We make drive parts for small machines and sell them through dealers, who fit each customer's own servo motor.
We need an inline helical planetary gearbox in the 60 mm size, sold without a motor.

1. Ratio exactly 10:1, running endlessly both ways. Output 22 Nm rated and 44 Nm peak, at 97% efficiency. Input 3,000 rpm rated, 6,000 rpm at most.
2. The output shaft carries 1,530 N of side load at the middle of its free length, and 630 N along it.
3. Life of 20,000 hours at rated torque. Count the shaft loads at a mean output speed of 100 rpm.
4. No more than 6 arcmin of backlash at the output.
5. Machine side: pilot 50 g6, 7 mm high; four M5 bolts on a 70 mm circle, put in from the motor's side. Shaft 16 h6 with 30 mm free beyond the pilot, a keyway for DIN 6885 A 5 x 5 x 25, and an M5 thread in its end.
6. Motor side: 60 mm square flange, 50 mm pilot, four M5 bolts on a 70 mm circle. The motor shaft is smooth, 14 mm in diameter and up to 33 mm long.
7. No wider than the motor's 60 mm flange, no more than 80 mm long behind the mounting face, and no heavier than 1.4 kg.
8. IP65 with the motor on. It must work in any attitude and never need fresh lubricant.
9. A dealer must be able to fit or change the motor with ordinary hex keys, without opening the gear room.
10. We expect to sell 3,000 a year. Factory cost should stay under 110 euros.

**Design reasoning**

Stations are millimetres behind the mounting face; negative ones lie ahead of it.

**What the ratings ask of the inside**

1. **Torque.** The motor must give 22 / (10 × 0.97) = 2.27 Nm, and 4.54 Nm at peak.
2. **Shaft load.** The free shaft runs from -7 to -37, so the 1,530 N act at -22. They are a bearing problem more than a shaft problem.

**Ten to one in one stage**

3. **One planetary stage.** Two planetary stages would ease the sun, but even a light first stage with 4 mm gears and two 3 mm plates adds 10 mm. Even with the other stage's gears 2 mm narrower, that makes 82.5 mm against the limit of 80. One stage takes 74.5 mm.
4. **Three planets.** They orbit at 13.7 mm with tips of Ø22.3 and clear each other by 1.4 mm. Four would collide, as their centres would be only 19.4 mm apart. Each pin carries 22,000 / (3 × 13.7) = 535 N, so each mesh carries 267 N.
5. **Teeth 9, 35 and 81, module 0.6, helix 11°.** 1 + 81/9 is exactly 10. The ratio holds the sun to a ninth of the ring, about 5.5 mm, so I give it few, stout teeth. A profile shift of +0.70 keeps nine teeth free of undercut, and planets one tooth short make room for it. The gears are 12 mm wide. At 10 mm I estimate 1,180 MPa on the sun's flanks at rated torque, against about 1,170 for unbroken long life; at 12 mm it is 1,180 × √(10 / 12) = 1,080. Over this width the helix advances about 1.2 pitches, which smooths the run.
6. **The ring is cut into the housing.** Its roots lie at Ø50, which leaves 5 mm to the flats. A separate ring with a 3 mm rim would leave the housing only 2 mm.

**Backlash without ground flanks**

7. **Hobbed, hardened and polished gears.** Grinding the flanks after hardening would allow less play, but it would add cost. The sun mesh has 0.012 mm of play and the ring mesh 0.018. At the output that is (0.012 + 0.018) / 2 / 13.7, or 3.8 arcmin. The needles' 0.003 mm adds 0.75. The sun's end play can bring the total to about 4.8.
8. **The sun has no bearing at its tip.** It centres itself between the planets through its slim neck and the slip fit of the input bearing. The neck is Ø4.8 and sees 16 × 4,540 / (π × 4.8³) = 209 MPa of shear at peak.

**Holding the side load**

9. **Bearings on both sides of the gears.** Their load centres lie at 3.3 and 53.3. The front one takes 1,530 × 75.3 / 50 = 2,300 N and the rear one 775 N. Two bearings ahead of the gears, with centres 20 mm apart, would put about 3,470 N on the front one.
10. **Taper roller in front, angular contact ball behind.** A ball bearing of the front one's bore and outside, rated at about 7.3 kN, would last (7.3 / 2.3)³ × 10⁶ / 6,000 = 5,300 hours. The taper bearing is rated at 17.6 kN. The rear one lasts (4.9 / 0.775)³ × 10⁶ / 6,000 = 42,000 hours.
11. **Carrier and shaft in one piece, 42CrMo4.** Within the keyway's depth a Ø13 core remains, which sees 102 MPa of shear at 44 Nm. A ring nut on M20 x 1 preloads both bearings. Its Ø35 rim is also the seal's track, since a fixed track of that size would stop the Ø30 bearing from going on.
12. **Full sets of needles in the planets.** The helix tips each planet with about 267 × tan 11° × 21.4 = 1.1 Nm. Thirteen 2.5 x 11.8 needles on a Ø8 pin carry that besides the 535 N. I estimate over 100,000 hours.

**Fitting any dealer's motor**

13. **A slit hub and clamp collar** grip the smooth shaft. One M5 screw at 8.7 Nm pulls about 8,700 N, and 8,700 × 0.1 × 14 gives 12 Nm of grip against 4.54. A Ø10 hole in the adapter admits the screw and its key. A rubber plug closes it, as water would otherwise reach the clamp room.
14. **The input bearing is a double row angular contact type.** It takes the sun's thrust of about 155 N, and a chosen shim at each circlip removes nearly all end play.
15. **Aluminium adapter.** It weighs about 0.21 kg. In steel it would add 0.4 kg and take the gearbox past 1.4.
16. **Corner reliefs** run from 7.5 to 54.7, so the machine's bolts go in from the side with the motor on.

**Keeping grease in and water out**

17. A nitrile seal runs on the nut. The input seal is fluororubber, as its Ø20 track reaches 6.3 m/s at 6,000 rpm. An O-ring closes the housing joint. Grease for life suits any attitude. There are no cables or hoses.

**Making, at 3,000 a year**

- Housing: forged, turned, ring teeth shaped, milled, teeth induction hardened, seats ground, painted. The shaping tool needs the run-out groove ahead of the teeth.
- Carrier: forged, turned, milled, reamed, ground. A bar for the Ø43 lip would mostly become chips along the Ø16 shaft.
- Sun and planets: 16MnCr5, turned, hobbed, case hardened, barrel polished. The sun's shank and the planets' bores and faces are ground. The hob runs out in the sun's neck.
- Pins: 100Cr6, turned, hardened, ground. Washers: stamped from spring steel.
- Hub (42CrMo4), nut and collar (C45): turned from bar. The hub's seal track and the nut's rim are hardened and ground.
- Adapter: 6061 square bar, turned, milled, anodised.
- Bought: bearings, needles, seals, O-ring, rubber plug, shims, circlips, dowel and screws.

**Assembly and service**

1. Press the front cup into the housing and the rear bearing onto the carrier.
2. Load each planet with greased needles and two washers, slide it into its window, press in its pin and stake it.
3. Put on the preload shim and feed the carrier in from the rear, turning the planets into the ring.
4. Press on the front cone, lock the nut and press in the output seal.
5. Fit O-ring, dowel and grease, then screw on the adapter with its seal.
6. Press the sun into the hub with a mandrel behind the 0.5 mm web that stops it. Add bearing, shim and circlip.
7. Twist this unit into mesh, then fit its shim and bore circlip.
8. Slide on the collar, put its screw in through the access hole and push in the plug.

A motor change needs only the clamp screw and four flange bolts, once a small hex key has levered the plug out by its head.

**Check against the brief**

- Ratio and both directions: met, exactly 10:1.
- 22 and 44 Nm: neck and shaft don't yield at peak: 209 MPa against about 340 in shear, and with the side load's bending √(89² + 3 × 102²) = 198 against about 650. The neck's fatigue has to be worked out; the sun's flanks are to be tested.
- Efficiency and 6,000 rpm: to be tested.
- Shaft loads at 100 rpm: to be tested. Under the side load alone the bearings last 42,000 hours; with 630 N of thrust as well I estimate 21,000 against 20,000, with hardly any margin. The 300 N of preload has to be added before release, and a stronger rear bearing chosen if that fails.
- Gear life: not shown, as a margin of 8% rests on an estimate. It needs a full ISO 6336 rating, and is to be tested. I estimate 1,080 MPa on the sun's flanks at rated torque, against about 1,170 for unbroken long life.
- Backlash: not shown. The drawn play gives up to 4.8 of the 6 arcmin, which leaves 0.01 mm for tooth-thickness errors. Their tolerances are to be worked out; the growth of the gears in hardening is to be proved on first pieces.
- Interfaces: met, with pilot Ø49.98 x 7, shaft Ø16 x 30, its 25 mm keyway and M5 thread, and M5 on 70 mm at both ends. The longest motor shaft has 0.3 mm to spare.
- Size and mass: met, 60 mm square, 74.5 of 80 mm long, 1.28 of 1.4 kg.
- IP65: to be tested with a motor on. The plug closes the clamp room's access hole, but the motor's flange meets the adapter metal to metal, so that joint needs a gasket or sealant. The gear room has its own seals, to be tested too.
- Any attitude, no fresh lubricant: the sealed grease suits the first; its life is to be tested.
- Motor fitting: met, with a 4 mm key for the M5 screws.
- Cost: not costed; quotes have to show whether it stays under 110 euros. Hobbed flanks, forged blanks and the ring in the housing serve it.

Known trade-off: at an unbroken 300 rpm under full side load, the rear bearing lasts only about 14,000 hours.

design.py (build123d, millimetres) builds the pieces and their assembly, and ends with product, the parts list, where each made piece names the folder of its shop programs. Its other words: bodies: what moves as one, the first standing still; joins: how the copies of a body hold; joints: a tree, each at 0 in the pose drawn; couples: gears, screws, belts and cables; order: each copy with the way it comes from, and how far; show: about six seconds of the product at work; stands: false if it is held, hung or bolted down; mounted: what a wall, door or bench holds; set: formed after fitting; planet: wheels on a carrier; part_of: the larger machine; carries: the load of its use; yearly: how many are made in a year; spec: the ratings, loads, sizes and flows of such a product; lead: screwed in along its way; tolerances: datums, sizes and fits that matter, by piece. Part 1 of 2:

FILE: design.py
"""Inline helical planetary gearbox, 60 mm frame, 10:1, for a servo motor with a 14 mm shaft.

Every round piece has its axis along Z, which runs from the output toward the motor.
Names that end in _AT are stations along that axis, measured from the mounting face.
"""
import math

from build123d import *


# Body
FRAME = 60
BODY_L = 74.5
CORNER_D = 79  # both flanges have their corners turned
WAIST_D = 69
FLANGE_T = 7.5
FLANGE_CHAMFER = 0.4
JOINT_AT = 34.5  # housing meets adapter
SEAM_CHAMFER = 0.25
NOTCH_WALL, NOTCH_R, NOTCH_FILLET = 19.8, 5, 0.75  # corner reliefs for the mounting bolts
NOTCH_END_AT = 54.7
CONE_END_AT = 61
LEAD = 0.3  # lead-in on bores and shaft ends
UNDERCUT_W, UNDERCUT_DEEP = 0.9, 0.2  # wheel relief at ground shoulders

# Output face: the usual 60 mm servo pattern, pilot 50 g6 and four M5 bolts on a 70 circle
PILOT_D, PILOT_H, PILOT_CHAMFER, PILOT_PLAY = 50, 7, 0.4, 0.02
PILOT_GROUND_D = PILOT_D - PILOT_PLAY
BOLT_CIRCLE, BOLT_HOLE_D, BOLT_SINK_D = 70, 5.5, 6.6

# Gears: ratio 1 + 81 / 9 = 10; right-handed sun, left-handed planets and ring; the helix overlaps more than one pitch
MODULE, PRESSURE_ANGLE, HELIX = 0.6, 20, 11
SUN_TEETH, PLANET_TEETH, RING_TEETH, PLANETS = 9, 35, 81, 3  # planets one tooth short, which leaves room for a stout sun without undercut
RATIO = 1 + RING_TEETH / SUN_TEETH
ORBIT_R, PLANET_SHIFT = 13.7, -0.25
FACE_MODULE = MODULE / math.cos(math.radians(HELIX))
FACE_PRESSURE = math.atan(math.tan(math.radians(PRESSURE_ANGLE)) / math.cos(math.radians(HELIX)))


def involute(angle):
    return math.tan(angle) - angle


def shift_to_mesh(teeth):
    """The profile shift that brings a mesh to ORBIT_R. Teeth and shift are the sum of its two gears, or for the ring their difference."""
    working = math.acos(FACE_MODULE * teeth / 2 * math.cos(FACE_PRESSURE) / ORBIT_R)
    return (involute(working) - involute(FACE_PRESSURE)) * teeth / 2 / math.tan(math.radians(PRESSURE_ANGLE))


SUN_SHIFT = shift_to_mesh(SUN_TEETH + PLANET_TEETH) - PLANET_SHIFT  # +0.70
RING_SHIFT = shift_to_mesh(RING_TEETH - PLANET_TEETH) + PLANET_SHIFT  # -0.79
SUN_ROOT_D = FACE_MODULE * SUN_TEETH - 2 * MODULE * (1.25 - SUN_SHIFT)
PLANET_TIP_D = FACE_MODULE * PLANET_TEETH + 2 * MODULE * (1 + PLANET_SHIFT)
PLANET_ROOT_D = PLANET_TIP_D - 4.5 * MODULE
RING_ROOT_D = 2 * ORBIT_R + PLANET_TIP_D + 0.5 * MODULE
SUN_TIP_D, RING_TIP_D = 7.3, 48  # cut back: the sun keeps a land, and the ring clears the planets' root fillets
ROOT_FILLET = 0.3 * MODULE
MESH_AT = 23.5  # middle of the gears
TOOTH_CHAMFER, TOOTH_LEAD = 0.3, 0.6  # on the planets; on the ends of sun and ring that they enter
# The fixed ring has room for 0.03 of run-out and pin error; the sun floats between the planets, which are sorted into sets by size.
SUN_BACKLASH, RING_BACKLASH = 0.012, 0.018
SUN_GROWTH, PLANET_GROWTH = 0.002, 0.004  # the teeth are hobbed this much thinner, which is the least that they gain in the quench
# Case depths: a fifth of a module leaves each tooth its tough core, and the needles' race keeps 0.35 after grinding
TOOTH_CASE, RACE_CASE = 0.12, 0.4

# Main bearings, preloaded back to back. Their load centres lie at 3.3 and 53.3, so that the rated side load
# puts 2300 N on the front and 775 N on the rear one: 98,000 and 42,000 hours at 100 rpm
FRONT_BORE, FRONT_OD, FRONT_W, CUP_W = 30, 47, 12, 9  # taper roller bearing 32906, 17.6 kN dynamic
CUP_SMALL_D, CUP_ANGLE, ROLLER_D, ROLLER_L, ROLLER_AT, ROLLERS = 39.6, 12, 4, 7, 7, 24
# Ball bearings: bore, outside, width, ball, balls in a row, where the rows lie
REAR_BEARING = REAR_BORE, REAR_OD, REAR_W, *_ = 40, 52, 7, 3, 32, [3.5]  # 71808-B, 40 degree contact, 4.9 kN dynamic
INPUT_BEARING = INPUT_BORE, INPUT_OD, INPUT_W, *_ = 25, 37, 10, 3, 20, [3.2, 6.8]  # 3805-2RS, two rows back to back
FRONT_BEARING_AT, REAR_BEARING_AT, INPUT_BEARING_AT = 0.5, 30.5, 46.8
FRONT_SEAT_D, REAR_SEAT_D = FRONT_BORE + 0.01, REAR_BORE + 0.01  # k5
INPUT_SEAT_D = INPUT_BORE + 0.01  # k5, which takes up the end play between the two rows, so that the helix can't shuttle the sun
CUP_AT, CUP_HOUSED_D = FRONT_BEARING_AT + FRONT_W - CUP_W, FRONT_OD - 0.02  # N7; the seal's seat ahead of it is H8, and lets the cup pass
INPUT_HOUSED_D = INPUT_OD + 0.02  # H7, a slip fit: the sun is felt into mesh by hand, and this play and the spring of its neck let it centre itself

# Shims, each chosen at assembly
SHIM_OD, SHIM_T = 35, 0.5  # sets the preload of the main bearings, about 300 N
HUB_SHIM_OD, BORE_SHIM_ID, CLIP_SHIM_T = 30, 32, 0.2  # close the circlips' play: each 0.01 that the sun moves endwise costs 0.2 arcmin
SHIM_PLAY = 0.06

# Inside of the housing
FRONT_SHOULDER_AT, FRONT_SHOULDER_D = FRONT_BEARING_AT + FRONT_W, 43
RUNOUT_AT, RUNOUT_D = 13.8, 50.8  # groove in which the shaping tool leaves the teeth
RING_AT, RING_END_AT = 17.8, 30.2
REAR_RELIEF_D = 50.2  # lets the planets pass; the shoulder round it bears on the outer ring only
SPIGOT_D, SPIGOT_H, SPIGOT_PLAY, SPIGOT_CHAMFER = 56, 4, 0.02, 0.5  # H6/g6: it centres the input in the ring
SPIGOT_BAND, COAXIAL = 0.01, 0.02  # either side of the spigot's ground size; the adapter's bores to its register
O_RING_BORE, O_RING_CORD = 54, 1
O_GROOVE_AT, O_GROOVE_W, O_GROOVE_D = 35.5, 1.3, 54.4
SCREW_D, SCREW_L, SCREW_HEAD = 3, 30, (5.5, 3, 2.5)  # ISO 4762 M3: head across, head high, key
SCREW_CIRCLE, SCREW_ANGLE, SCREW_SEAT_AT = 62, 33, 58.5
SCREW_THREAD_L, SCREW_DRILL_L, SCREW_HOLE_D, SCREW_BORE_D = 7.5, 9.5, 3.4, 6
DOWEL_D, DOWEL_L, DOWEL_IN = 3, 8, 5  # ISO 8734, clocks the adapter
DOWEL_DRILL_D, DOWEL_PRESS_D, DOWEL_SLIP_D, DOWEL_SLIP_L = 2.8, 2.98, 3.03, 4

# Output shaft and carrier
SHAFT_D, SHAFT_L, SHAFT_CHAMFER, SHAFT_FILLET = 16, 37, 0.5, 0.5  # h6
KEYWAY_W, KEYWAY_L, KEYWAY_DEEP, KEYWAY_END = 5, 25, 3, 2.5  # DIN 6885 A 5 x 5 x 25
END_THREAD_D, END_THREAD_L, END_DRILL_L, CENTRE_D = 5, 12.5, 16, 7.2  # DIN 332 M5, 60 degree centre
NUT_THREAD_D, NUT_PITCH, THREAD_CHAMFER = 20, 1, 0.6
THREAD_RELIEF_D, THREAD_RELIEF_W = 18.4, 2
JOURNAL_AT = 1  # short of the bearing's face, so that the nut presses the ring
CAGE_AT, CAGE_D, CAGE_CHAMFER = FRONT_SHOULDER_AT + SHIM_T, 39.8, 1  # the chamfer clears the rollers' cage
WINDOW_W, WINDOW_H, WINDOW_R = 26, 13.2, 3.3  # leaves each planet 0.28 of end play
WINDOW_AT, WINDOW_END_AT = MESH_AT - WINDOW_H / 2, MESH_AT + WINDOW_H / 2
LIP_AT, LIP_D, LIP_T = REAR_BEARING_AT + REAR_W, 43, 1.2
RECESS_AT, RECESS_D = 34.5, 36.5
SUN_WAY_D, SUN_WAY_AT = 12, 15.3  # through the rear plate and into the front one, clear of the sun
PIN_DRILL_D, PIN_FLOOR_AT, PIN_SEAT_AT = 7.8, 13.8, 14.3
PIN_FRONT_HOLE_D, PIN_REAR_HOLE_D = 7.97, 7.98  # the light fit keeps the rear bearing's seat round
STAKE_LIP_D, STAKE_PUNCH_D, STAKE_PROUD = 7.5, 8.3, 0.1  # each hole's rim is staked over its pin

# Ring nut: preloads the main bearings and is the seal's track
NUT_D, NUT_CHAMFER = 35, 0.25
NUT_L = PILOT_H + FRONT_BEARING_AT
SPANNER_CIRCLE, SPANNER_HOLE_D, SPANNER_SINK_D, SPANNER_DEEP = 28, 4, 4.7, 3.5

# Lip seals, DIN 3760
OUTPUT_SEAL_W, OUTPUT_SEAL_SUNK = 7, 0.3
SEAL_MARKS, SEAL_MARK_CIRCLE, SEAL_MARK = 8, 41.8, (0.3, 1.8, 0.3)  # left by the pins that hold the steel case in its mould
INPUT_SEAL_BORE, INPUT_SEAL_OD, INPUT_SEAL_W, INPUT_SEAL_SEAT_AT = 20, 30, 4, 43.2

# Planets on a full complement of DIN 5402 needles, which carry the pin's load and the helix's tipping moment
PLANET_W = 12
PIN_D, PIN_L = 8, 19.5
NEEDLE_D, NEEDLES, NEEDLE_L = 2.5, 13, 11.8
NEEDLE_PLAY = 0.003  # running clearance; pins and needles are sorted to each bore
PLANET_BORE_D = PIN_D + 2 * NEEDLE_D + NEEDLE_PLAY
WASHER_BORE, WASHER_D, WASHER_T = 8.15, 16, 0.46  # guides the needles' ends and the planet's face

# Sun, measured from the front of its teeth
SUN_AT, SUN_W = 16.3, 13.3
SUN_NECK_D, SUN_NECK_L, SUN_NECK_R = 4.8, 4.4, 1.5  # the hob runs out here; 210 MPa of shear at peak torque
SUN_SHANK_D, SUN_SHANK_TIGHT, SUN_L = 8, 0.035, 24.4
# Lead correction: from the crest the teeth thin both ways along a parabola, by the relief at the driven end, as the sun winds up and the helix tips the planets
SUN_RELIEF, SUN_CREST = 0.012, 5.3

# Input hub, measured from its nose
HUB_AT, HUB_L = 35.3, 34.7
HUB_NOSE_D, HUB_NOSE_L = 17.7, 3  # leads the seal's lip on
HUB_TRACK_L = 8.4  # the seal runs on a step of its own, which bearing, shim and circlip pass without touching
HUB_SHOULDER_D, HUB_SLEEVE_PLAY, HUB_FILLET = 27.5, 0.03, 0.5
HUB_VENT_D = 6
HUB_SLIT_W, HUB_SLIT_L = 1, 12  # runs on past the collar, so that the whole sleeve gives
MOTOR_SHAFT_D, MOTOR_SHAFT_L, MOTOR_SHAFT_CLEAR = 14, 33, 0.3  # H7, for the longest shaft that it takes
SHAFT_CLIP_T, SHAFT_GROOVE_D, SHAFT_GROOVE_W = 1.2, 23.9, 1.3  # DIN 471 25 x 1.2
HUB_SUN_SEAT = SUN_AT + SUN_L - HUB_AT
HUB_MOTOR_FLOOR = BODY_L - MOTOR_SHAFT_L - MOTOR_SHAFT_CLEAR - HUB_AT
HUB_BEARING = INPUT_BEARING_AT - HUB_AT
HUB_GROOVE = HUB_BEARING - CLIP_SHIM_T - SHAFT_CLIP_T

# Clamp collar
COLLAR_D, COLLAR_BORE_D, COLLAR_W, COLLAR_SLIT_W, COLLAR_CHAMFER = 34, 17.5, 11, 1.5, 0.5
HUB_SLEEVE_D = COLLAR_BORE_D - HUB_SLEEVE_PLAY
CLAMP_D, CLAMP_L, CLAMP_HEAD = 5, 16, (8.5, 5, 4)  # ISO 4762 M5, class 12.9
CLAMP_OFFSET, CLAMP_SEAT, CLAMP_HOLE_D, CLAMP_BORE_D = 10.7, 7, 5.3, 9
HUB_NOTCH_D = 5.4  # the screw lies 0.5 deep in this notch of the sleeve: the slack collar stays on, with its slit over the hub's
BALANCE_FLAT, BALANCE_ANGLE = 2, 164  # takes off what slit and screw seat lack on the other side

# Motor adapter
ADAPTER_L = BODY_L - JOINT_AT
ACCESS_AT, ACCESS_D, ACCESS_SINK_D, ACCESS_SINK_DEEP = 64.5, 10, 14, 2  # in line with the clamp screw
PLUG_L, PLUG_HEAD_D, PLUG_HEAD_H = 6, 12, 1.5  # the sink leaves room for a key's end beside the plug's head
ADAPTER_FLOOR_AT = 39.2
WALL_BORE_D, WALL_END_AT, CLIP_ROOM_D = 27, 44.6, 34.5
BORE_CLIP_T, BORE_GROOVE_D, BORE_GROOVE_W = 1.5, 39, 1.6  # the groove of DIN 472 37 x 1.5
BORE_CLIP_AT = INPUT_BEARING_AT + INPUT_W + CLIP_SHIM_T
BORE_GROOVE_END_AT = BORE_CLIP_AT + BORE_CLIP_T
CLAMP_ROOM_AT, CLAMP_ROOM_D = BORE_GROOVE_END_AT + 3, 42  # leaves the groove its standard land
MOTOR_PILOT_D, MOTOR_PILOT_L = 50, 4  # 60 mm servo flange, pilot 50 and four M5 on a 70 circle
MOTOR_THREAD_D, MOTOR_THREAD_L, MOTOR_DRILL_L = 5, 10, 12.5

KEYWAY_TURN, NUT_TURN, SEAL_TURN = 25, 11, 5

COARSE_PITCH = {3: 0.5, 5: 0.8}
DRILL_POINT = 140
FROM_BASE = (Align.CENTER, Align.CENTER, Align.MIN)


def half_section(*corners):
    """Half of a turned section, from (diameter, z) corners."""
    with BuildSketch(Plane.XZ) as section:
        with BuildLine():
            Polyline(*[(d / 2, z) for d, z in corners], close=True)
        make_face()
    return section.sketch


def band(d_from, d_to, z, width):
    """Half section of a groove or a plain ring."""
    return half_section((d_from, z), (d_to, z), (d_to, z + width), (d_from, z + width))


def point_length(d):
    return d / 2 / math.tan(math.radians(DRILL_POINT / 2))


def blind_hole(d, depth, sink_d, sink_angle=90, drill_d=None, drill_depth=None):
    """A countersunk hole from z = 0 down to a drill's point; if tapped or reamed, the drill goes on deeper."""
    drill_d, drill_depth = drill_d or d, drill_depth or depth
    sink = (sink_d - d) / 2 / math.tan(math.radians(sink_angle / 2))
    beyond = [(drill_d, -depth), (drill_d, -drill_depth)] if drill_d < d else []
    with BuildPart(mode=Mode.PRIVATE) as hole:
        revolve(half_section((0, 0), (sink_d, 0), (d, -sink), (d, -depth), *beyond, (0, -drill_depth - point_length(drill_d))), Axis.Z)
    return hole.part


def tapped_hole(d, depth, drill_depth, sink_d=None, sink_angle=90):
    return blind_hole(d, depth, sink_d or d + 2 * LEAD, sink_angle, d - COARSE_PITCH[d], drill_depth)


def notch_outlines(z):
    """The four L-shaped reliefs through which the mounting bolts are reached."""
    with BuildSketch(Plane.XY.offset(z)) as notches:
        with GridLocations(2 * NOTCH_WALL + FRAME / 2, 2 * NOTCH_WALL + FRAME / 2, 2, 2):
            RectangleRounded(FRAME / 2, FRAME / 2, NOTCH_R)
    return notches.sketch


def corner_notches(floor, length):
    with BuildPart(mode=Mode.PRIVATE) as notches:
        extrude(notch_outlines(floor), length)
        fillet(notches.edges().filter_by_position(Axis.Z, floor - 0.01, floor + 0.01), NOTCH_FILLET)
    return notches.part


def rim(part, z):
    """The outline of the flat face at z."""
    faces = part.faces().filter_by(Plane.XY).filter_by(lambda face: abs(face.center().Z - z) < 1e-4)
    return faces.sort_by(SortBy.AREA)[-1].outer_wire().edges()


def root_of_shoulder(part, z):
    return part.edges().filter_by(GeomType.CIRCLE).filter_by_position(Axis.Z, z - 0.01, z + 0.01).sort_by(SortBy.RADIUS)[0]


def polar(r, degrees):
    return r * math.cos(math.radians(degrees)), r * math.sin(math.radians(degrees))


def helix_lead(teeth):
    return math.pi * FACE_MODULE * teeth / math.tan(math.radians(HELIX))


def half_tooth(teeth, shift, d, thinned=0):
    """Half the angle, in degrees, that an involute tooth spans at diameter d."""
    pitch_d = FACE_MODULE * teeth
    at_d = math.acos(min(1, pitch_d * math.cos(FACE_PRESSURE) / d))
    on_pitch_circle = (math.pi / 2 + 2 * shift * math.tan(math.radians(PRESSURE_ANGLE))) / teeth - thinned / pitch_d
    return math.degrees(on_pitch_circle + involute(FACE_PRESSURE) - involute(at_d))


def helical_gear(teeth, shift, root_d, tip_d, hand, z_from, z_to, z_mesh, thinned=0, root_r=ROOT_FILLET):
    """A toothed cylinder with a tooth on +X at z_mesh; hand is 1 for right and -1 for left."""
    twist = hand * 360 / helix_lead(teeth)
    flank = [root_d + (tip_d - root_d) * k / 7 for k in range(8)]
    spans = [(d / 2, half_tooth(teeth, shift, d, thinned)) for d in flank]
    with BuildSketch(Plane.XY.offset(z_from), mode=Mode.PRIVATE) as outline:
        with BuildLine():
            for tooth in range(teeth):
                middle = 360 * tooth / teeth + twist * (z_from - z_mesh)
                rising = [polar(r, middle - span) for r, span in spans]
                falling = [polar(r, middle + span) for r, span in reversed(spans)]
                Spline(*rising)
                ThreePointArc(rising[-1], polar(tip_d / 2, middle), falling[0])
                Spline(*falling)
                ThreePointArc(falling[-1], polar(root_d / 2, middle + 180 / teeth), polar(root_d / 2, middle + 360 / teeth - spans[0][1]))
        make_face()
        if root_r:
            fillet([corner for corner in outline.vertices() if math.hypot(corner.X, corner.Y) < root_d / 2 + 0.01], root_r)
    return Solid.extrude_linear_with_rotation(outline.sketch.face(), (0, 0, z_from), (0, 0, z_to - z_from), twist * (z_to - z_from))


def make_housing():
    """Flange, pilot, both main bearing seats and the ring gear in one piece. Origin in the mounting face."""
    spigot_d, end = SPIGOT_D - SPIGOT_PLAY, JOINT_AT + SPIGOT_H
    with BuildPart() as housing:
        revolve(half_section(
            (FRONT_OD + 2 * LEAD, -PILOT_H), (PILOT_GROUND_D - 2 * PILOT_CHAMFER, -PILOT_H), (PILOT_GROUND_D, PILOT_CHAMFER - PILOT_H), (PILOT_GROUND_D, 0),
            (CORNER_D, 0), (CORNER_D, FLANGE_T), (WAIST_D, FLANGE_T), (WAIST_D, JOINT_AT),
            (spigot_d, JOINT_AT), (spigot_d, end - SPIGOT_CHAMFER), (spigot_d - 2 * SPIGOT_CHAMFER, end),
            (REAR_OD + 2 * LEAD, end), (REAR_OD, end - LEAD), (REAR_OD, REAR_BEARING_AT), (REAR_RELIEF_D, REAR_BEARING_AT), (REAR_RELIEF_D, RING_END_AT),
            (RING_TIP_D, RING_END_AT - TOOTH_LEAD), (RING_TIP_D, RUNOUT_AT), (FRONT_SHOULDER_D, RUNOUT_AT), (FRONT_SHOULDER_D, FRONT_SHOULDER_AT),
            (CUP_HOUSED_D, FRONT_SHOULDER_AT), (CUP_HOUSED_D, CUP_AT), (FRONT_OD, FRONT_BEARING_AT), (FRONT_OD, LEAD - PILOT_H)), Axis.Z)
        fillet(root_of_shoulder(housing, FLANGE_T), NOTCH_FILLET)
        # Grooves: three wheel reliefs, the teeth's run-out and the O-ring
        revolve(band(PILOT_D - 2 * UNDERCUT_DEEP, PILOT_D, -UNDERCUT_W, UNDERCUT_W), Axis.Z, mode=Mode.SUBTRACT)
        revolve(band(CUP_HOUSED_D, FRONT_OD + 2 * UNDERCUT_DEEP, FRONT_SHOULDER_AT, -UNDERCUT_W), Axis.Z, mode=Mode.SUBTRACT)
        revolve(band(REAR_OD, REAR_OD + 2 * UNDERCUT_DEEP, REAR_BEARING_AT, UNDERCUT_W), Axis.Z, mode=Mode.SUBTRACT)
        revolve(band(RING_TIP_D, RUNOUT_D, RUNOUT_AT, RING_AT - RUNOUT_AT), Axis.Z, mode=Mode.SUBTRACT)
        revolve(band(O_GROOVE_D, SPIGOT_D, O_GROOVE_AT, O_GROOVE_W), Axis.Z, mode=Mode.SUBTRACT)
        # Flats and corner reliefs
        Box(FRAME, FRAME, 2 * BODY_L, mode=Mode.INTERSECT)
        add(corner_notches(FLANGE_T, JOINT_AT), mode=Mode.SUBTRACT)
        chamfer(rim(housing, 0), FLANGE_CHAMFER)
        # Mounting holes
        with Locations(Rot(180, 0, 0)), PolarLocations(BOLT_CIRCLE / 2, 4, 45):
            CounterSinkHole(BOLT_HOLE_D / 2, BOLT_SINK_D / 2, FLANGE_T, 90)
        # Threads and dowel hole for the adapter
        thread = tapped_hole(SCREW_D, SCREW_THREAD_L, SCREW_DRILL_L, sink_angle=118)
        dowel_hole = blind_hole(DOWEL_PRESS_D, DOWEL_IN, DOWEL_D + 2 * LEAD, 118, DOWEL_DRILL_D, DOWEL_IN + 1)
        with Locations((0, 0, JOINT_AT)):
            with PolarLocations(SCREW_CIRCLE / 2, 4, -SCREW_ANGLE):
                add(thread, mode=Mode.SUBTRACT)
            with Locations(polar(SCREW_CIRCLE / 2, SCREW_ANGLE)):
                add(dowel_hole, mode=Mode.SUBTRACT)
        # Involute ring teeth
        add(helical_gear(RING_TEETH, RING_SHIFT, RING_TIP_D - 0.2, RING_ROOT_D, -1, RING_AT - 0.2, RING_END_AT + 0.2, MESH_AT, SUN_BACKLASH - RING_BACKLASH, 0), mode=Mode.SUBTRACT)
    return housing.part


def make_adapter():
    """Carries the input bearing, its seal and the motor. Origin in the face that meets the housing."""
    notch_end, cone_end, floor, seal_seat, wall_end, bearing, room, access, screw_seat = (at - JOINT_AT for at in (
        NOTCH_END_AT, CONE_END_AT, ADAPTER_FLOOR_AT, INPUT_SEAL_SEAT_AT, WALL_END_AT, INPUT_BEARING_AT, CLAMP_ROOM_AT, ACCESS_AT, SCREW_SEAT_AT))
    pilot = ADAPTER_L - MOTOR_PILOT_L
    with BuildPart() as adapter:
        revolve(half_section(
            (SPIGOT_D + 2 * SPIGOT_CHAMFER, 0), (WAIST_D, 0), (WAIST_D, notch_end), (CORNER_D, cone_end), (CORNER_D, ADAPTER_L),
            (MOTOR_PILOT_D + 2 * LEAD, ADAPTER_L), (MOTOR_PILOT_D, ADAPTER_L - LEAD), (MOTOR_PILOT_D, pilot), (CLAMP_ROOM_D, pilot), (CLAMP_ROOM_D, room),
            (INPUT_OD + 2 * LEAD, room), (INPUT_HOUSED_D, room - LEAD), (INPUT_HOUSED_D, bearing), (CLIP_ROOM_D, bearing), (CLIP_ROOM_D, wall_end),
            (WALL_BORE_D, wall_end), (WALL_BORE_D, seal_seat), (INPUT_SEAL_OD, seal_seat), (INPUT_SEAL_OD, floor + LEAD), (INPUT_SEAL_OD + 2 * LEAD, floor),
            (SPIGOT_D, floor), (SPIGOT_D, SPIGOT_CHAMFER)), Axis.Z)
        revolve(band(INPUT_HOUSED_D, BORE_GROOVE_D, BORE_GROOVE_END_AT - JOINT_AT, -BORE_GROOVE_W), Axis.Z, mode=Mode.SUBTRACT)
        # Flats and corner reliefs
        Box(FRAME, FRAME, 2 * ADAPTER_L, mode=Mode.INTERSECT)
        add(corner_notches(notch_end, -ADAPTER_L), mode=Mode.SUBTRACT)
        chamfer(rim(adapter, 0) + rim(adapter, ADAPTER_L), SEAM_CHAMFER)
        # Access to the clamp screw, in the top face
        with Locations(Location((CLAMP_OFFSET, -FRAME / 2, access), (90, 0, 0))):
            CounterBoreHole(ACCESS_D / 2, ACCESS_SINK_D / 2, ACCESS_SINK_DEEP, FRAME / 2)
        # Motor threads, sunk screws to the housing and the dowel's hole
        thread = tapped_hole(MOTOR_THREAD_D, MOTOR_THREAD_L, MOTOR_DRILL_L)
        dowel_hole = blind_hole(DOWEL_SLIP_D, DOWEL_SLIP_L, DOWEL_D + 2 * LEAD, 90, DOWEL_DRILL_D, DOWEL_SLIP_L + 1)
        with Locations((0, 0, ADAPTER_L)):
            with PolarLocations(BOLT_CIRCLE / 2, 4, 45):
                add(thread, mode=Mode.SUBTRACT)
            with PolarLocations(SCREW_CIRCLE / 2, 4, -SCREW_ANGLE):
                CounterBoreHole(SCREW_HOLE_D / 2, SCREW_BORE_D / 2, ADAPTER_L - screw_seat, ADAPTER_L)
        with Locations(Location(polar(SCREW_CIRCLE / 2, SCREW_ANGLE), (180, 0, 0))):
            add(dowel_hole, mode=Mode.SUBTRACT)
    return adapter.part


def machined_carrier():
    """The carrier as it takes its planets, before the pins are staked."""
    end = LIP_AT + LIP_T
    with BuildPart() as carrier:
        revolve(half_section(
            (0, -SHAFT_L), (SHAFT_D - 2 * SHAFT_CHAMFER, -SHAFT_L), (SHAFT_D, SHAFT_CHAMFER - SHAFT_L), (SHAFT_D, -PILOT_H),
            (NUT_THREAD_D - 2 * THREAD_CHAMFER, -PILOT_H), (NUT_THREAD_D, THREAD_CHAMFER - PILOT_H), (NUT_THREAD_D, JOURNAL_AT),
            (FRONT_BORE - 2 * LEAD, JOURNAL_AT), (FRONT_SEAT_D, JOURNAL_AT + LEAD), (FRONT_SEAT_D, CAGE_AT),
            (CAGE_D - 2 * CAGE_CHAMFER, CAGE_AT), (CAGE_D, CAGE_AT + CAGE_CHAMFER), (CAGE_D, WINDOW_END_AT), (REAR_SEAT_D, WINDOW_END_AT + LEAD), (REAR_SEAT_D, LIP_AT),
            (LIP_D, LIP_AT), (LIP_D, end), (RECESS_D, end), (RECESS_D, RECESS_AT), (SUN_WAY_D, RECESS_AT), (SUN_WAY_D, SUN_WAY_AT), (0, SUN_WAY_AT)), Axis.Z)
        fillet(root_of_shoulder(carrier, -PILOT_H), SHAFT_FILLET)
        # Thread run-out and wheel reliefs
        revolve(band(THREAD_RELIEF_D, NUT_THREAD_D, JOURNAL_AT, -THREAD_RELIEF_W), Axis.Z, mode=Mode.SUBTRACT)
        revolve(band(FRONT_BORE - 2 * UNDERCUT_DEEP, FRONT_SEAT_D, CAGE_AT, -UNDERCUT_W), Axis.Z, mode=Mode.SUBTRACT)
        revolve(band(REAR_BORE - 2 * UNDERCUT_DEEP, REAR_SEAT_D, LIP_AT, -UNDERCUT_W), Axis.Z, mode=Mode.SUBTRACT)
        # Keyway and tapped centre
        with BuildSketch(Plane.YZ.offset(SHAFT_D / 2)):
            with Locations((0, KEYWAY_END + KEYWAY_L / 2 - SHAFT_L)):
                SlotOverall(KEYWAY_L, KEYWAY_W, rotation=90)
        extrude(amount=-KEYWAY_DEEP, mode=Mode.SUBTRACT)
        centre = tapped_hole(END_THREAD_D, END_THREAD_L, END_DRILL_L, CENTRE_D, 60)
        with Locations(Location((0, 0, -SHAFT_L), (180, 0, 0))):
            add(centre, mode=Mode.SUBTRACT)
        # Three windows that meet on the axis and leave three posts
        for planet in range(PLANETS):
            with BuildSketch(Plane.YZ.rotated((0, 0, 360 * planet / PLANETS))):
                with Locations((0, MESH_AT)):
                    RectangleRounded(WINDOW_W, WINDOW_H, WINDOW_R)
            extrude(amount=CAGE_D, mode=Mode.SUBTRACT)
        # Pin holes through the rear plate and into the front one
        with Locations((0, 0, RECESS_AT)), PolarLocations(ORBIT_R, PLANETS):
            CounterSinkHole(PIN_REAR_HOLE_D / 2, PIN_D / 2 + LEAD, RECESS_AT - MESH_AT, 118)
            Hole(PIN_FRONT_HOLE_D / 2, RECESS_AT - PIN_SEAT_AT)
        with Locations((0, 0, PIN_FLOOR_AT)), PolarLocations(ORBIT_R, PLANETS):
            Cylinder(PIN_DRILL_D / 2, PIN_L, align=FROM_BASE, mode=Mode.SUBTRACT)
    return carrier.part


def make_carrier():
    """Output shaft and planet cage in one piece. Origin level with the mounting face; keyway and first planet on +X."""
    pin_end = PIN_SEAT_AT + PIN_L
    floor, slope = pin_end + STAKE_PROUD, (PIN_REAR_HOLE_D - STAKE_LIP_D) / 2
    with BuildPart() as lip:
        revolve(half_section((PIN_REAR_HOLE_D, pin_end - slope), (STAKE_LIP_D, pin_end), (STAKE_LIP_D, floor), (STAKE_PUNCH_D, floor), (STAKE_PUNCH_D, pin_end - slope)), Axis.Z)
    with BuildPart() as carrier:
        add(machined_carrier())
        # A flat punch drives the rim of each hole down onto the pin's chamfer
        with PolarLocations(ORBIT_R, PLANETS):
            add(lip.part)
        with Locations((0, 0, floor)), PolarLocations(ORBIT_R, PLANETS):
            Cylinder(STAKE_PUNCH_D / 2, RECESS_AT - floor, align=FROM_BASE, mode=Mode.SUBTRACT)
    return carrier.part


def make_ring_nut():
    """Pin-spanner nut, M20 x 1. Origin in its front face."""
    mouth = NUT_THREAD_D + LEAD
    with BuildPart() as nut:
        revolve(half_section(
            (mouth, 0), (NUT_D - 2 * NUT_CHAMFER, 0), (NUT_D, NUT_CHAMFER), (NUT_D, NUT_L - NUT_CHAMFER), (NUT_D - 2 * NUT_CHAMFER, NUT_L),
            (mouth, NUT_L), (NUT_THREAD_D, NUT_L - LEAD / 2), (NUT_THREAD_D, LEAD / 2)), Axis.Z)
        spanner_hole = blind_hole(SPANNER_HOLE_D, SPANNER_DEEP, SPANNER_SINK_D)
        with Locations(Rot(180, 0, 0)), PolarLocations(SPANNER_CIRCLE / 2, 4):
            add(spanner_hole, mode=Mode.SUBTRACT)
    return nut.part


def make_sun():
    """Pinion on a shank that is pressed into the hub. The lead correction is too fine to draw"""
    shank_d, nose_d = SUN_SHANK_D + SUN_SHANK_TIGHT, SUN_TIP_D - 2 * TOOTH_LEAD
    neck_from, neck_to, clear_d = SUN_W + SUN_NECK_R, SUN_W + SUN_NECK_L, shank_d + 1
    with BuildPart() as sun:
        add(helical_gear(SUN_TEETH, SUN_SHIFT, SUN_ROOT_D, SUN_TIP_D, 1, 0, neck_from + 0.5, MESH_AT - SUN_AT))
        revolve(half_section((nose_d, 0), (clear_d, 0), (clear_d, (clear_d - nose_d) / 2)), Axis.Z, mode=Mode.SUBTRACT)
        revolve(half_section((0, neck_from + 0.5), (shank_d, neck_from + 0.5), (shank_d, SUN_L - LEAD), (shank_d - 2 * LEAD, SUN_L), (0, SUN_L)), Axis.Z)
        # The neck blends into the teeth and into the shank's cone
        with BuildSketch(Plane.XZ) as neck:
            add(Plane.XZ.to_local_coords(half_section((clear_d, SUN_W), (SUN_NECK_D, SUN_W), (SUN_NECK_D, neck_to), (clear_d, neck_to + (clear_d - SUN_NECK_D) / 2))))
            fillet(neck.vertices().group_by(Axis.X)[0], SUN_NECK_R)
        revolve(axis=Axis.Z, mode=Mode.SUBTRACT)
    return sun.part


def make_planet():
    """Its ground bore is the needles' outer race"""
    inside, outside = PLANET_TIP_D - 2 * TOOTH_CHAMFER, PLANET_TIP_D + 2 * TOOTH_CHAMFER
    with BuildPart() as planet:
        add(helical_gear(PLANET_TEETH, PLANET_SHIFT, PLANET_ROOT_D, PLANET_TIP_D, -1, 0, PLANET_W, PLANET_W / 2, SUN_BACKLASH))
        for face, inward in ((0, 1), (PLANET_W, -1)):
            revolve(half_section((inside, face), (outside, face), (outside, face + 2 * inward * TOOTH_CHAMFER)), Axis.Z, mode=Mode.SUBTRACT)
        mouth = PLANET_BORE_D + 2 * LEAD
        revolve(half_section((0, 0), (mouth, 0), (PLANET_BORE_D, LEAD), (PLANET_BORE_D, PLANET_W - LEAD), (mouth, PLANET_W), (0, PLANET_W)), Axis.Z, mode=Mode.SUBTRACT)
    return planet.part


def make_planet_pin():
    """The needles' inner race, pressed into both carrier plates"""
    with BuildPart() as pin:
        Cylinder(PIN_D / 2, PIN_L, align=FROM_BASE)
        chamfer(pin.edges().filter_by(GeomType.CIRCLE), LEAD)
    return pin.part


def make_thrust_washer():
    with BuildPart() as washer:
        with BuildSketch():
            Circle(WASHER_D / 2)
            Circle(WASHER_BORE / 2, mode=Mode.SUBTRACT)
        extrude(amount=WASHER_T)
    return washer.part


def make_input_hub():
    """Holds the sun at one end and grips the motor shaft with a slit sleeve at the other"""
    shoulder, sleeve = HUB_BEARING + INPUT_W, HUB_L - COLLAR_W
    with BuildPart() as hub:
        revolve(half_section(
            (SUN_SHANK_D + 2 * LEAD, 0), (HUB_NOSE_D, 0), (INPUT_SEAL_BORE, HUB_NOSE_L), (INPUT_SEAL_BORE, HUB_TRACK_L),
            (INPUT_BORE - 2 * LEAD, HUB_TRACK_L), (INPUT_SEAT_D, HUB_TRACK_L + LEAD), (INPUT_SEAT_D, shoulder), (HUB_SHOULDER_D, shoulder), (HUB_SHOULDER_D, sleeve),
            (HUB_SLEEVE_D, sleeve), (HUB_SLEEVE_D, HUB_L - LEAD), (HUB_SLEEVE_D - 2 * LEAD, HUB_L),
            (MOTOR_SHAFT_D + 2 * LEAD, HUB_L), (MOTOR_SHAFT_D, HUB_L - LEAD), (MOTOR_SHAFT_D, HUB_MOTOR_FLOOR),
            (HUB_VENT_D, HUB_MOTOR_FLOOR), (HUB_VENT_D, HUB_SUN_SEAT), (SUN_SHANK_D, HUB_SUN_SEAT), (SUN_SHANK_D, LEAD)), Axis.Z)
        fillet([root_of_shoulder(hub, HUB_TRACK_L), root_of_shoulder(hub, sleeve)], HUB_FILLET)
        fillet(rim(hub, HUB_MOTOR_FLOOR), HUB_FILLET)
        revolve(band(SHAFT_GROOVE_D, INPUT_SEAT_D, HUB_GROOVE, SHAFT_GROOVE_W), Axis.Z, mode=Mode.SUBTRACT)
        revolve(band(INPUT_BORE - 2 * UNDERCUT_DEEP, INPUT_SEAT_D, shoulder, -UNDERCUT_W), Axis.Z, mode=Mode.SUBTRACT)
        with Locations((0, 0, HUB_L - HUB_SLIT_L)):
            Box(COLLAR_D, HUB_SLIT_W, HUB_SLIT_L, align=FROM_BASE, mode=Mode.SUBTRACT)
        with Locations((CLAMP_OFFSET, 0, sleeve + COLLAR_W / 2)):
            Cylinder(HUB_NOTCH_D / 2, COLLAR_D, rotation=(90, 0, 0), mode=Mode.SUBTRACT)
    return hub.part


def make_clamp_collar():
    """Slit on +X; its screw goes in from -Y. Origin in its middle"""
    with BuildPart() as collar:
        with BuildSketch():
            Circle(COLLAR_D / 2)
            Circle(COLLAR_BORE_D / 2, mode=Mode.SUBTRACT)
        extrude(amount=COLLAR_W / 2, both=True)
        chamfer(collar.edges().filter_by(GeomType.CIRCLE), COLLAR_CHAMFER)
        Box(COLLAR_D, COLLAR_SLIT_W, COLLAR_W, align=(Align.MIN, Align.CENTER, Align.CENTER), mode=Mode.SUBTRACT)
        with Locations(Location((CLAMP_OFFSET, -COLLAR_D / 2, 0), (90, 0, 0))):
            CounterBoreHole(CLAMP_HOLE_D / 2, CLAMP_BORE_D / 2, COLLAR_D / 2 - CLAMP_SEAT, COLLAR_D / 2)
            Hole(CLAMP_D / 2, COLLAR_D)
        with PolarLocations(COLLAR_D / 2, 1, BALANCE_ANGLE):
            Box(2 * BALANCE_FLAT, COLLAR_D, COLLAR_D, mode=Mode.SUBTRACT)
    return collar.part


# Bought parts


def bearing_ring(size, outer, sealed=False, open_behind=False):
    """One ring of an angular contact ball bearing, standing on z = 0."""
    bore, outside, width, ball, _, rows = size
    pitch_d = (bore + outside) / 2
    small, large = (pitch_d + 0.6 * ball, outside) if outer else (bore, pitch_d - 0.6 * ball)
    with BuildPart() as ring:
        with BuildSketch(Plane.XZ) as section:
            with Locations(((small + large) / 4, width / 2)):
                Rectangle((large - small) / 2, width)
            chamfer(section.vertices().group_by(Axis.X)[-1 if outer else 0], LEAD)
            with Locations(*[(pitch_d / 2, row) for row in rows]):
                Circle(ball / 2 + 0.01, mode=Mode.SUBTRACT)
        revolve(axis=Axis.Z)
        if open_behind:
            revolve(band(pitch_d, pitch_d + 0.95 * ball, width / 2, width), Axis.Z, mode=Mode.SUBTRACT)
        if sealed:
            for z in (0.3, width - 1):
                revolve(band(pitch_d - 0.55 * ball, small, z, 0.7), Axis.Z)
    return ring.part


def bearing_balls(size):
    """The balls in their cage."""
    bore, outside, _, ball, count, rows = size
    pitch_d = (bore + outside) / 2
    with BuildPart() as balls:
        revolve(band(pitch_d - 0.35 * ball, pitch_d + 0.35 * ball, rows[0] - 0.12 * ball, rows[-1] - rows[0] + 0.24 * ball), Axis.Z)
        with Locations(*[(0, 0, row) for row in rows]), PolarLocations(pitch_d / 2, count):
            Sphere(ball / 2, rotation=(0, 0, 180 / count))
    return balls.part


def taper_d(z, depth=0):
    """Diameter at z of the cone that lies depth roller diameters inside the cup's raceway; all of them share one apex."""
    apex = FRONT_W + CUP_SMALL_D / 2 / math.tan(math.radians(CUP_ANGLE))
    share = 1 - depth * ROLLER_D / math.cos(math.radians(CUP_ANGLE)) / ((apex - ROLLER_AT) * math.tan(math.radians(CUP_ANGLE)))
    return CUP_SMALL_D * share * (apex - z) / (apex - FRONT_W)


def make_front_bearing_outer():
    """The cup. Origin in the back of the cone, which faces the ring nut."""
    front = FRONT_W - CUP_W
    with BuildPart() as cup:
        revolve(half_section((taper_d(front), front), (FRONT_OD, front), (FRONT_OD, FRONT_W - LEAD), (FRONT_OD - 2 * LEAD, FRONT_W), (CUP_SMALL_D, FRONT_W)), Axis.Z)
    return cup.part


def make_front_bearing_inner():
    """The cone with its rollers and cage."""
    big, small = ROLLER_AT - ROLLER_L / 2, ROLLER_AT + ROLLER_L / 2
    cage_from, cage_to = big - 1, small + 0.8
    lean = math.degrees(math.atan((taper_d(big, 0.5) - taper_d(small, 0.5)) / 2 / ROLLER_L))
    taper = ROLLER_L / 2 * math.tan(math.radians(CUP_ANGLE - lean))
    with BuildPart() as cone:
        revolve(half_section(
            (FRONT_BORE + 2 * LEAD, 0), (taper_d(big, 0.7), 0), (taper_d(big, 0.7), big), (taper_d(big, 0.98), big), (taper_d(small, 0.98), small),
            (taper_d(small, 0.85), small), (taper_d(small, 0.85), FRONT_W), (FRONT_BORE + 2 * LEAD, FRONT_W), (FRONT_BORE, FRONT_W - LEAD), (FRONT_BORE, LEAD)), Axis.Z)
        revolve(half_section((taper_d(cage_from, 0.42), cage_from), (taper_d(cage_from, 0.3), cage_from), (taper_d(cage_to, 0.3), cage_to), (taper_d(cage_to, 0.42), cage_to)), Axis.Z)
        with Locations((0, 0, ROLLER_AT)), PolarLocations(taper_d(ROLLER_AT, 0.5) / 2, ROLLERS, 180 / ROLLERS):
            Cone(ROLLER_D / 2 - 0.01 + taper, ROLLER_D / 2 - 0.01 - taper, ROLLER_L, rotation=(0, -lean, 0))
    return cone.part


def make_rear_bearing_outer():
    return bearing_ring(REAR_BEARING, outer=True, open_behind=True)


def make_rear_bearing_inner():
    return bearing_ring(REAR_BEARING, outer=False)


def make_rear_bearing_balls():
    return bearing_balls(REAR_BEARING)


def make_input_bearing_outer():
    return bearing_ring(INPUT_BEARING, outer=True, sealed=True)


def make_input_bearing_inner():
    return bearing_ring(INPUT_BEARING, outer=False)


def make_input_bearing_balls():
    return bearing_balls(INPUT_BEARING)


def make_needle_set():
    """Needles without a cage."""
    pitch_d = PIN_D + NEEDLE_D
    with BuildPart() as needles:
        revolve(band(pitch_d - 0.5 * NEEDLE_D, pitch_d + 0.5 * NEEDLE_D, 1 - NEEDLE_L / 2, NEEDLE_L - 2), Axis.Z)
        with PolarLocations(pitch_d / 2, NEEDLES):
            Cylinder(NEEDLE_D / 2 - 0.005, NEEDLE_L)
    return needles.part


def lip_seal(shaft_d, outside, width):
    """Half section of a seal with dust lip and garter spring, as it sits on its shaft; the air side is on z = 0."""
    corners = [  # shares of the room between shaft and bore, and of the width
        (0.95, 0), (1, 0.06), (1, 0.9), (0.95, 1), (0.8, 1), (0.76, 0.95), (0.76, 0.28),  # case
        (0.35, 0.28), (0.29, 0.42), (0.35, 0.56), (0.35, 0.76), (0.42, 0.8), (0.42, 0.88), (0.35, 0.95), (0.27, 0.95), (0, 0.72), (0.18, 0.3),  # sealing lip
        (0, 0.1), (0, 0.04), (0.06, 0.01), (0.14, 0.02), (0.2, 0.08), (0.25, 0.08), (0.28, 0),  # dust lip
        (0.38, 0), (0.39, 0.015), (0.75, 0.015), (0.76, 0)]  # sunk band in the face
    room = (outside - shaft_d) / 2
    with BuildSketch(Plane.XZ) as section:
        with BuildLine():
            Polyline(*[(shaft_d / 2 + across * room, along * width) for across, along in corners], close=True)
        make_face()
        with Locations((shaft_d / 2 + 0.39 * room, 0.66 * width)):
            Circle(0.07 * width)
    return section.sketch


def make_output_seal():
    across, along, deep = SEAL_MARK
    with BuildPart() as seal:
        revolve(lip_seal(NUT_D, FRONT_OD, OUTPUT_SEAL_W), Axis.Z)
        with PolarLocations(SEAL_MARK_CIRCLE / 2, SEAL_MARKS), GridLocations(across + 0.2, 0, 3, 1):
            Box(across, along, deep, align=FROM_BASE, mode=Mode.SUBTRACT)
    return seal.part


def make_input_seal():
    with BuildPart() as seal:
        revolve(lip_seal(INPUT_SEAL_BORE, INPUT_SEAL_OD, INPUT_SEAL_W), Axis.Z)
    return seal.part


def make_o_ring():
    with BuildPart() as ring:
        Torus((O_RING_BORE + O_RING_CORD) / 2, O_RING_CORD / 2)
    return ring.part


def make_access_plug():
    """As it sits, squeezed in its hole. Origin under its head."""
    with BuildPart() as plug:
        revolve(half_section(
            (0, -PLUG_L), (ACCESS_D - 2 * LEAD, -PLUG_L), (ACCESS_D, LEAD - PLUG_L), (ACCESS_D, 0),
            (PLUG_HEAD_D, 0), (PLUG_HEAD_D, PLUG_HEAD_H), (0, PLUG_HEAD_H)), Axis.Z)
    return plug.part


def shim_ring(bore, outside, thickness):
    with BuildPart() as shim:
        revolve(band(bore + SHIM_PLAY, outside - SHIM_PLAY, 0, thickness), Axis.Z)
    return shim.part


def make_preload_shim():
    return shim_ring(FRONT_BORE, SHIM_OD, SHIM_T)


def make_hub_shim():
    return shim_ring(INPUT_BORE, HUB_SHIM_OD, CLIP_SHIM_T)


def make_bore_shim():
    return shim_ring(BORE_SHIM_ID, INPUT_OD, CLIP_SHIM_T)


def make_dowel():
    with BuildPart() as dowel:
        Cylinder(DOWEL_D / 2, DOWEL_L, align=FROM_BASE)
        chamfer(dowel.edges().filter_by(GeomType.CIRCLE), LEAD)
    return dowel.part


def make_shaft_circlip():
    back, lug_high, lug_wide, gap, eye = 3, 4.4, 4, 4.2, 2  # DIN 471 25 x 1.2
    inner, across = SHAFT_GROOVE_D / 2, (gap + lug_wide) / 2
    with BuildPart() as clip:
        with BuildSketch() as flat:
            with Locations((0, 0.2 * back)):
                Circle(inner + 0.8 * back)
            with Locations((-across, -0.6 * inner), (across, -0.6 * inner)):
                Rectangle(lug_wide, inner + lug_high, align=(Align.CENTER, Align.MAX))
            Circle(inner + lug_high, mode=Mode.INTERSECT)
            Circle(inner, mode=Mode.SUBTRACT)
            Rectangle(gap, inner + 2 * lug_high, align=(Align.CENTER, Align.MAX), mode=Mode.SUBTRACT)
            fillet(flat.vertices(), 0.15 * back)
            down = math.sqrt((inner + lug_high - eye) ** 2 - across**2)
            with Locations((-across, -down), (across, -down)):
                Circle(eye / 2, mode=Mode.SUBTRACT)
        extrude(amount=SHAFT_CLIP_T)
    return clip.part


def make_bore_circlip():
    """Its lugs point outward into the groove, so that it passes the hub's shoulder and clears the inner ring."""
    back, lug_wide, gap, eye = 3.4, 4.5, 7, 1.7  # JV 37
    outer, across = BORE_GROOVE_D / 2, (gap + lug_wide) / 2
    with BuildPart() as clip:
        with BuildSketch() as flat:
            with Locations((0, 0.2 * back)):
                Circle(outer - 0.15 * back)
            with Locations((-across, -outer), (across, -outer)):
                Rectangle(lug_wide, outer)
            Circle(outer, mode=Mode.INTERSECT)
            Circle(outer - back, mode=Mode.SUBTRACT)
            Rectangle(gap, 2 * outer, align=(Align.CENTER, Align.MAX), mode=Mode.SUBTRACT)
            down = math.sqrt((outer - back / 2) ** 2 - across**2)
            with Locations((-across, -down), (across, -down)):
                Circle(eye / 2, mode=Mode.SUBTRACT)
        extrude(amount=BORE_CLIP_T)
    return clip.part


def cap_screw(d, length, head):
    head_d, head_h, key = head
    with BuildPart() as screw:
        revolve(half_section(
            (0, -length), (0.76 * d, -length), (d, 0.12 * d - length), (d, 0), (head_d, 0), (head_d, 0.9 * head_h), (head_d - 0.2 * head_h, head_h), (0, head_h)), Axis.Z)
        with BuildSketch(Plane.XY.offset(head_h)):
            RegularPolygon(key / 2, 6, major_radius=False)
        extrude(amount=-0.55 * head_h, mode=Mode.SUBTRACT)
    return screw.part


def make_adapter_screw():
    return cap_screw(SCREW_D, SCREW_L, SCREW_HEAD)


def make_clamp_screw():
    return cap_screw(CLAMP_D, CLAMP_L, CLAMP_HEAD)


# The gearbox lies on a flat with its shaft toward -Y
AXIS_HEIGHT = FRAME / 2
CARRIER_ANGLE = KEYWAY_TURN - 90
PLANET_ANGLES = [CARRIER_ANGLE + 360 * planet / PLANETS for planet in range(PLANETS)]
SUN_ANGLE = RATIO * CARRIER_ANGLE
COLLAR_AT = HUB_AT + HUB_L - COLLAR_W / 2


def on_axis(station, angle=0):
    return Location((0, station, AXIS_HEIGHT), (-90, 0, 0)) * Rot(0, 0, angle)


def off_axis(station, radius, angle):
    return on_axis(station, angle) * Pos(radius, 0, 0)


def in_mesh(angle):
    """A planet that has rolled round the ring to this angle."""
    return off_axis(MESH_AT - PLANET_W / 2, ORBIT_R, angle) * Rot(0, 0, -angle * RING_TEETH / PLANET_TEETH)

if __name__ == "__main__":
    planet, pin, washer, needles, screw = make_planet(), make_planet_pin(), make_thrust_washer(), make_needle_set(), make_adapter_screw()
    washer_stations = (WINDOW_AT, WINDOW_END_AT - WASHER_T)
    assembly = Compound(children=[
        on_axis(0) * make_housing(),  # Housing-1
        on_axis(JOINT_AT) * make_adapter(),  # Adapter-1
        on_axis(0, CARRIER_ANGLE) * make_carrier(),  # Carrier-1
        on_axis(-PILOT_H, NUT_TURN) * make_ring_nut(),  # Ring nut-1
        on_axis(SUN_AT, SUN_ANGLE) * make_sun(),  # Sun gear-1
        *[in_mesh(angle) * planet for angle in PLANET_ANGLES],  # Planet gear
        *[off_axis(PIN_SEAT_AT, ORBIT_R, angle) * pin for angle in PLANET_ANGLES],  # Planet pin
        *[off_axis(at, ORBIT_R, angle) * washer for angle in PLANET_ANGLES for at in washer_stations],  # Thrust washer
        *[off_axis(MESH_AT, ORBIT_R, angle) * needles for angle in PLANET_ANGLES],  # Needle set
        on_axis(HUB_AT) * make_input_hub(),  # Input hub-1
        on_axis(COLLAR_AT) * make_clamp_collar(),  # Clamp collar-1
        on_axis(COLLAR_AT) * Location((CLAMP_OFFSET, -CLAMP_SEAT, 0), (90, 0, 0)) * make_clamp_screw(),  # Clamp screw-1
        on_axis(ACCESS_AT) * Location((CLAMP_OFFSET, ACCESS_SINK_DEEP - FRAME / 2, 0), (90, 0, 0)) * make_access_plug(),  # Access plug-1
        on_axis(FRONT_BEARING_AT) * make_front_bearing_outer(),  # Front bearing outer ring-1
        on_axis(FRONT_BEARING_AT) * make_front_bearing_inner(),  # Front bearing inner ring-1
        on_axis(REAR_BEARING_AT) * make_rear_bearing_outer(),  # Rear bearing outer ring-1
        on_axis(REAR_BEARING_AT) * make_rear_bearing_inner(),  # Rear bearing inner ring-1
        on_axis(REAR_BEARING_AT) * make_rear_bearing_balls(),  # Rear bearing balls-1
        on_axis(INPUT_BEARING_AT) * make_input_bearing_outer(),  # Input bearing outer ring-1
        on_axis(INPUT_BEARING_AT) * make_input_bearing_inner(),  # Input bearing inner ring-1
        on_axis(INPUT_BEARING_AT) * make_input_bearing_balls(),  # Input bearing balls-1
        on_axis(FRONT_SHOULDER_AT) * make_preload_shim(),  # Preload shim-1
        on_axis(INPUT_BEARING_AT - CLIP_SHIM_T) * make_hub_shim(),  # Hub shim-1
        on_axis(INPUT_BEARING_AT + INPUT_W) * make_bore_shim(),  # Bore shim-1
        on_axis(OUTPUT_SEAL_SUNK - PILOT_H, SEAL_TURN) * make_output_seal(),  # Output seal-1
        on_axis(INPUT_SEAL_SEAT_AT) * Rot(180, 0, 0) * make_input_seal(),  # Input seal-1
        on_axis(O_GROOVE_AT + O_GROOVE_W / 2) * make_o_ring(),  # O-ring-1
        on_axis(HUB_AT + HUB_GROOVE) * make_shaft_circlip(),  # Shaft circlip-1
        on_axis(BORE_CLIP_AT) * make_bore_circlip(),  # Bore circlip-1
        off_axis(JOINT_AT - DOWEL_IN, SCREW_CIRCLE / 2, SCREW_ANGLE) * make_dowel(),  # Dowel-1
        *[off_axis(SCREW_SEAT_AT, SCREW_CIRCLE / 2, 90 * k - SCREW_ANGLE) * screw for k in range(4)],  # Adapter screw
    ])


# Ratings
RATED_NM, PEAK_NM, EFFICIENCY, RADIAL_N, AXIAL_N, GRAMS = 22, 44, 0.97, 1530, 630, 1280

ALONG, FROM_FRONT, FROM_REAR = [0, 1, 0], [0, -1, 0], [0, 1, 0]
CENTRE = [0, MESH_AT, AXIS_HEIGHT]
NUMBERS = range(1, PLANETS + 1)
BEARING_PARTS = ("outer ring", "inner ring", "balls")


def outward(angle):
    x, down = polar(1, angle)
    return [x, 0, -down]


def bearing_pieces(name, bought, *grams):
    return {f"{name} {part}": {"bought": bought, "material": "bearing steel", "finish": "ground steel", "grams": mass} for part, mass in zip(BEARING_PARTS, grams)}


def bearing(name):
    return [f"{name} {part}-1" for part in BEARING_PARTS]


def thread(male, z_from, z_to):
    return [{"male": male, "d": NUT_THREAD_D, "pitch": NUT_PITCH, "from": [0, 0, z_from], "to": [0, 0, z_to]}]


def planet_steps(number, angle):
    """A planet is loaded with greased needles and washers and slid into its window; its pin is pressed in and staked."""
    return [
        {"group": f"planet {number}", "steps": [
            {"put": [f"Planet gear-{number}"]},
            {"put": [f"Needle set-{number}"], "from": FROM_REAR, "travel": 14},
            {"put": [f"Thrust washer-{2 * number - 1}"], "from": FROM_FRONT, "travel": 5},
            {"put": [f"Thrust washer-{2 * number}"], "from": FROM_REAR, "travel": 5}]},
        {"put": [f"@planet {number}"], "from": outward(angle), "travel": 25},
        {"put": [f"Planet pin-{number}"], "from": FROM_REAR, "travel": 27}]


product = {
    "name": "Helical planetary gearbox, 60 mm, 10:1",
    "yearly": 3000,
    "pieces": {
        # Housing and carrier are toughened to 30 HRC and the ring's teeth hardened; the housing's mounting face and pilot are bare steel
        "Housing": {"folder": "housing", "material": "alloy steel 42CrMo4", "finish": "#dccbb4 paint", "inside": "steel"},
        "Adapter": {"folder": "adapter", "material": "aluminium 6061-T6", "finish": "#30343f anodised"},
        "Carrier": {"folder": "carrier", "material": "alloy steel 42CrMo4", "finish": "ground steel", "set": True, "threads": thread(True, -PILOT_H, JOURNAL_AT - THREAD_RELIEF_W)},
        "Ring nut": {"folder": "ring_nut", "material": "steel C45", "finish": "ground steel", "threads": thread(False, 0, NUT_L)},
        "Sun gear": {"folder": "sun", "material": "case-hardening steel 16MnCr5", "finish": "steel"},
        "Planet gear": {"folder": "planet", "material": "case-hardening steel 16MnCr5", "finish": "steel"},
        "Planet pin": {"folder": "planet_pin", "material": "bearing steel 100Cr6", "finish": "ground steel"},
        "Thrust washer": {"folder": "thrust_washer", "material": "spring steel", "finish": "steel"},
        "Input hub": {"folder": "input_hub", "material": "alloy steel 42CrMo4", "finish": "ground steel"},
        "Clamp collar": {"folder": "clamp_collar", "material": "steel C45", "finish": "blackened steel"},
        **bearing_pieces("Front bearing", "taper roller bearing 32906, 30 x 47 x 12", 27, 43),
        **bearing_pieces("Rear bearing", "angular contact ball bearing 71808-B, 40 x 52 x 7", 14, 13, 4),
        **bearing_pieces("Input bearing", "double row angular contact ball bearing 3805-2RS, 25 x 37 x 10", 17, 12, 5),
        "Needle set": {"bought": f"needle roller bearing, full complement set of {NEEDLES} rollers DIN 5402 {NEEDLE_D} x {NEEDLE_L} G2, 10 kN", "material": "bearing steel", "finish": "steel", "grams": 5.9},
        "Output seal": {"bought": "rotary shaft seal 35 x 47 x 7, type AS, nbr", "material": "rubber NBR", "finish": "black rubber", "grams": 9},
        "Input seal": {"bought": "rotary shaft seal 20 x 30 x 4, type AS, fkm", "material": "rubber FKM", "finish": "brown rubber", "grams": 3.5},
        "O-ring": {"bought": f"ORING {O_RING_BORE}x{O_RING_CORD}", "material": "rubber NBR", "finish": "black rubber"},
        "Access plug": {"bought": f"T-shaped rubber plug for a {ACCESS_D} mm hole, head {PLUG_HEAD_D} x {PLUG_HEAD_H}, nbr", "material": "rubber NBR", "finish": "black rubber", "grams": 0.8},
        "Preload shim": {"bought": "shim ring 30 x 35 x 0.5, steel", "material": "steel", "finish": "steel", "grams": 1},
        "Hub shim": {"bought": "shim ring 25 x 30 x 0.2, steel", "material": "steel", "finish": "steel", "grams": 0.3},
        "Bore shim": {"bought": "shim ring 32 x 37 x 0.2, steel", "material": "steel", "finish": "steel", "grams": 0.4},
        "Shaft circlip": {"bought": "shaft circlip DIN 471 25 x 1.2, groove 23.9 x 1.3", "material": "spring steel", "finish": "blackened spring steel", "grams": 1.9},
        "Bore circlip": {"bought": "inverted bore circlip JV 37 x 1.5, groove 39 x 1.6", "material": "spring steel", "finish": "blackened spring steel", "grams": 3.7},
        "Dowel": {"bought": "hardened dowel pin 3 m6 x 8, steel, ISO 8734", "material": "hardened steel, 60 HRC", "finish": "ground steel", "grams": 0.44},
        "Adapter screw": {"bought": f"ISO4762 M{SCREW_D}x{SCREW_L}", "finish": "blackened steel"},
        "Clamp screw": {"bought": f"ISO4762 M{CLAMP_D}x{CLAMP_L}", "finish": "blackened steel"},
    },
    "bodies": {
        "frame": ["Housing-1", "Adapter-1"],
        "input": ["Input hub-1", "Sun gear-1", "Clamp collar-1", "Clamp screw-1", "Shaft circlip-1", "Hub shim-1", "Input bearing inner ring-1"],
        "output": ["Carrier-1", "Ring nut-1", "Preload shim-1", "Front bearing inner ring-1", "Rear bearing inner ring-1",
                   *[f"Planet pin-{n}" for n in NUMBERS], *[f"Thrust washer-{n}" for n in range(1, 2 * PLANETS + 1)]],
        **{f"planet {n}": [f"Planet gear-{n}", f"Needle set-{n}"] for n in NUMBERS},
    },
    "joins": [
        ["Sun gear-1", "Input hub-1", "press"],  # with retaining compound
        ["Clamp collar-1", "Input hub-1", "clamp"],  # drawn shut with 8.7 Nm once the motor's shaft is in
        *[[f"Planet pin-{n}", "Carrier-1", "press"] for n in NUMBERS],
        *[["Carrier-1", f"Planet pin-{n}", "stake"] for n in NUMBERS],
        ["Ring nut-1", "Carrier-1", "glue"],  # locking compound, which also seals the thread
        ["Front bearing outer ring-1", "Housing-1", "press"],
        ["Rear bearing outer ring-1", "Housing-1", "press"],  # a J6 push fit, held on its shoulder by the preload
        ["Front bearing inner ring-1", "Carrier-1", "press"],
        ["Rear bearing inner ring-1", "Carrier-1", "press"],
        ["Input bearing inner ring-1", "Input hub-1", "press"],
        ["Output seal-1", "Housing-1", "press"],
        ["Input seal-1", "Adapter-1", "press"],
        ["Access plug-1", "Adapter-1", "press"],
        ["Dowel-1", "Housing-1", "press"],
        ["Shaft circlip-1", "Input hub-1", "snap"],
        ["Bore circlip-1", "Adapter-1", "snap"],
    ],
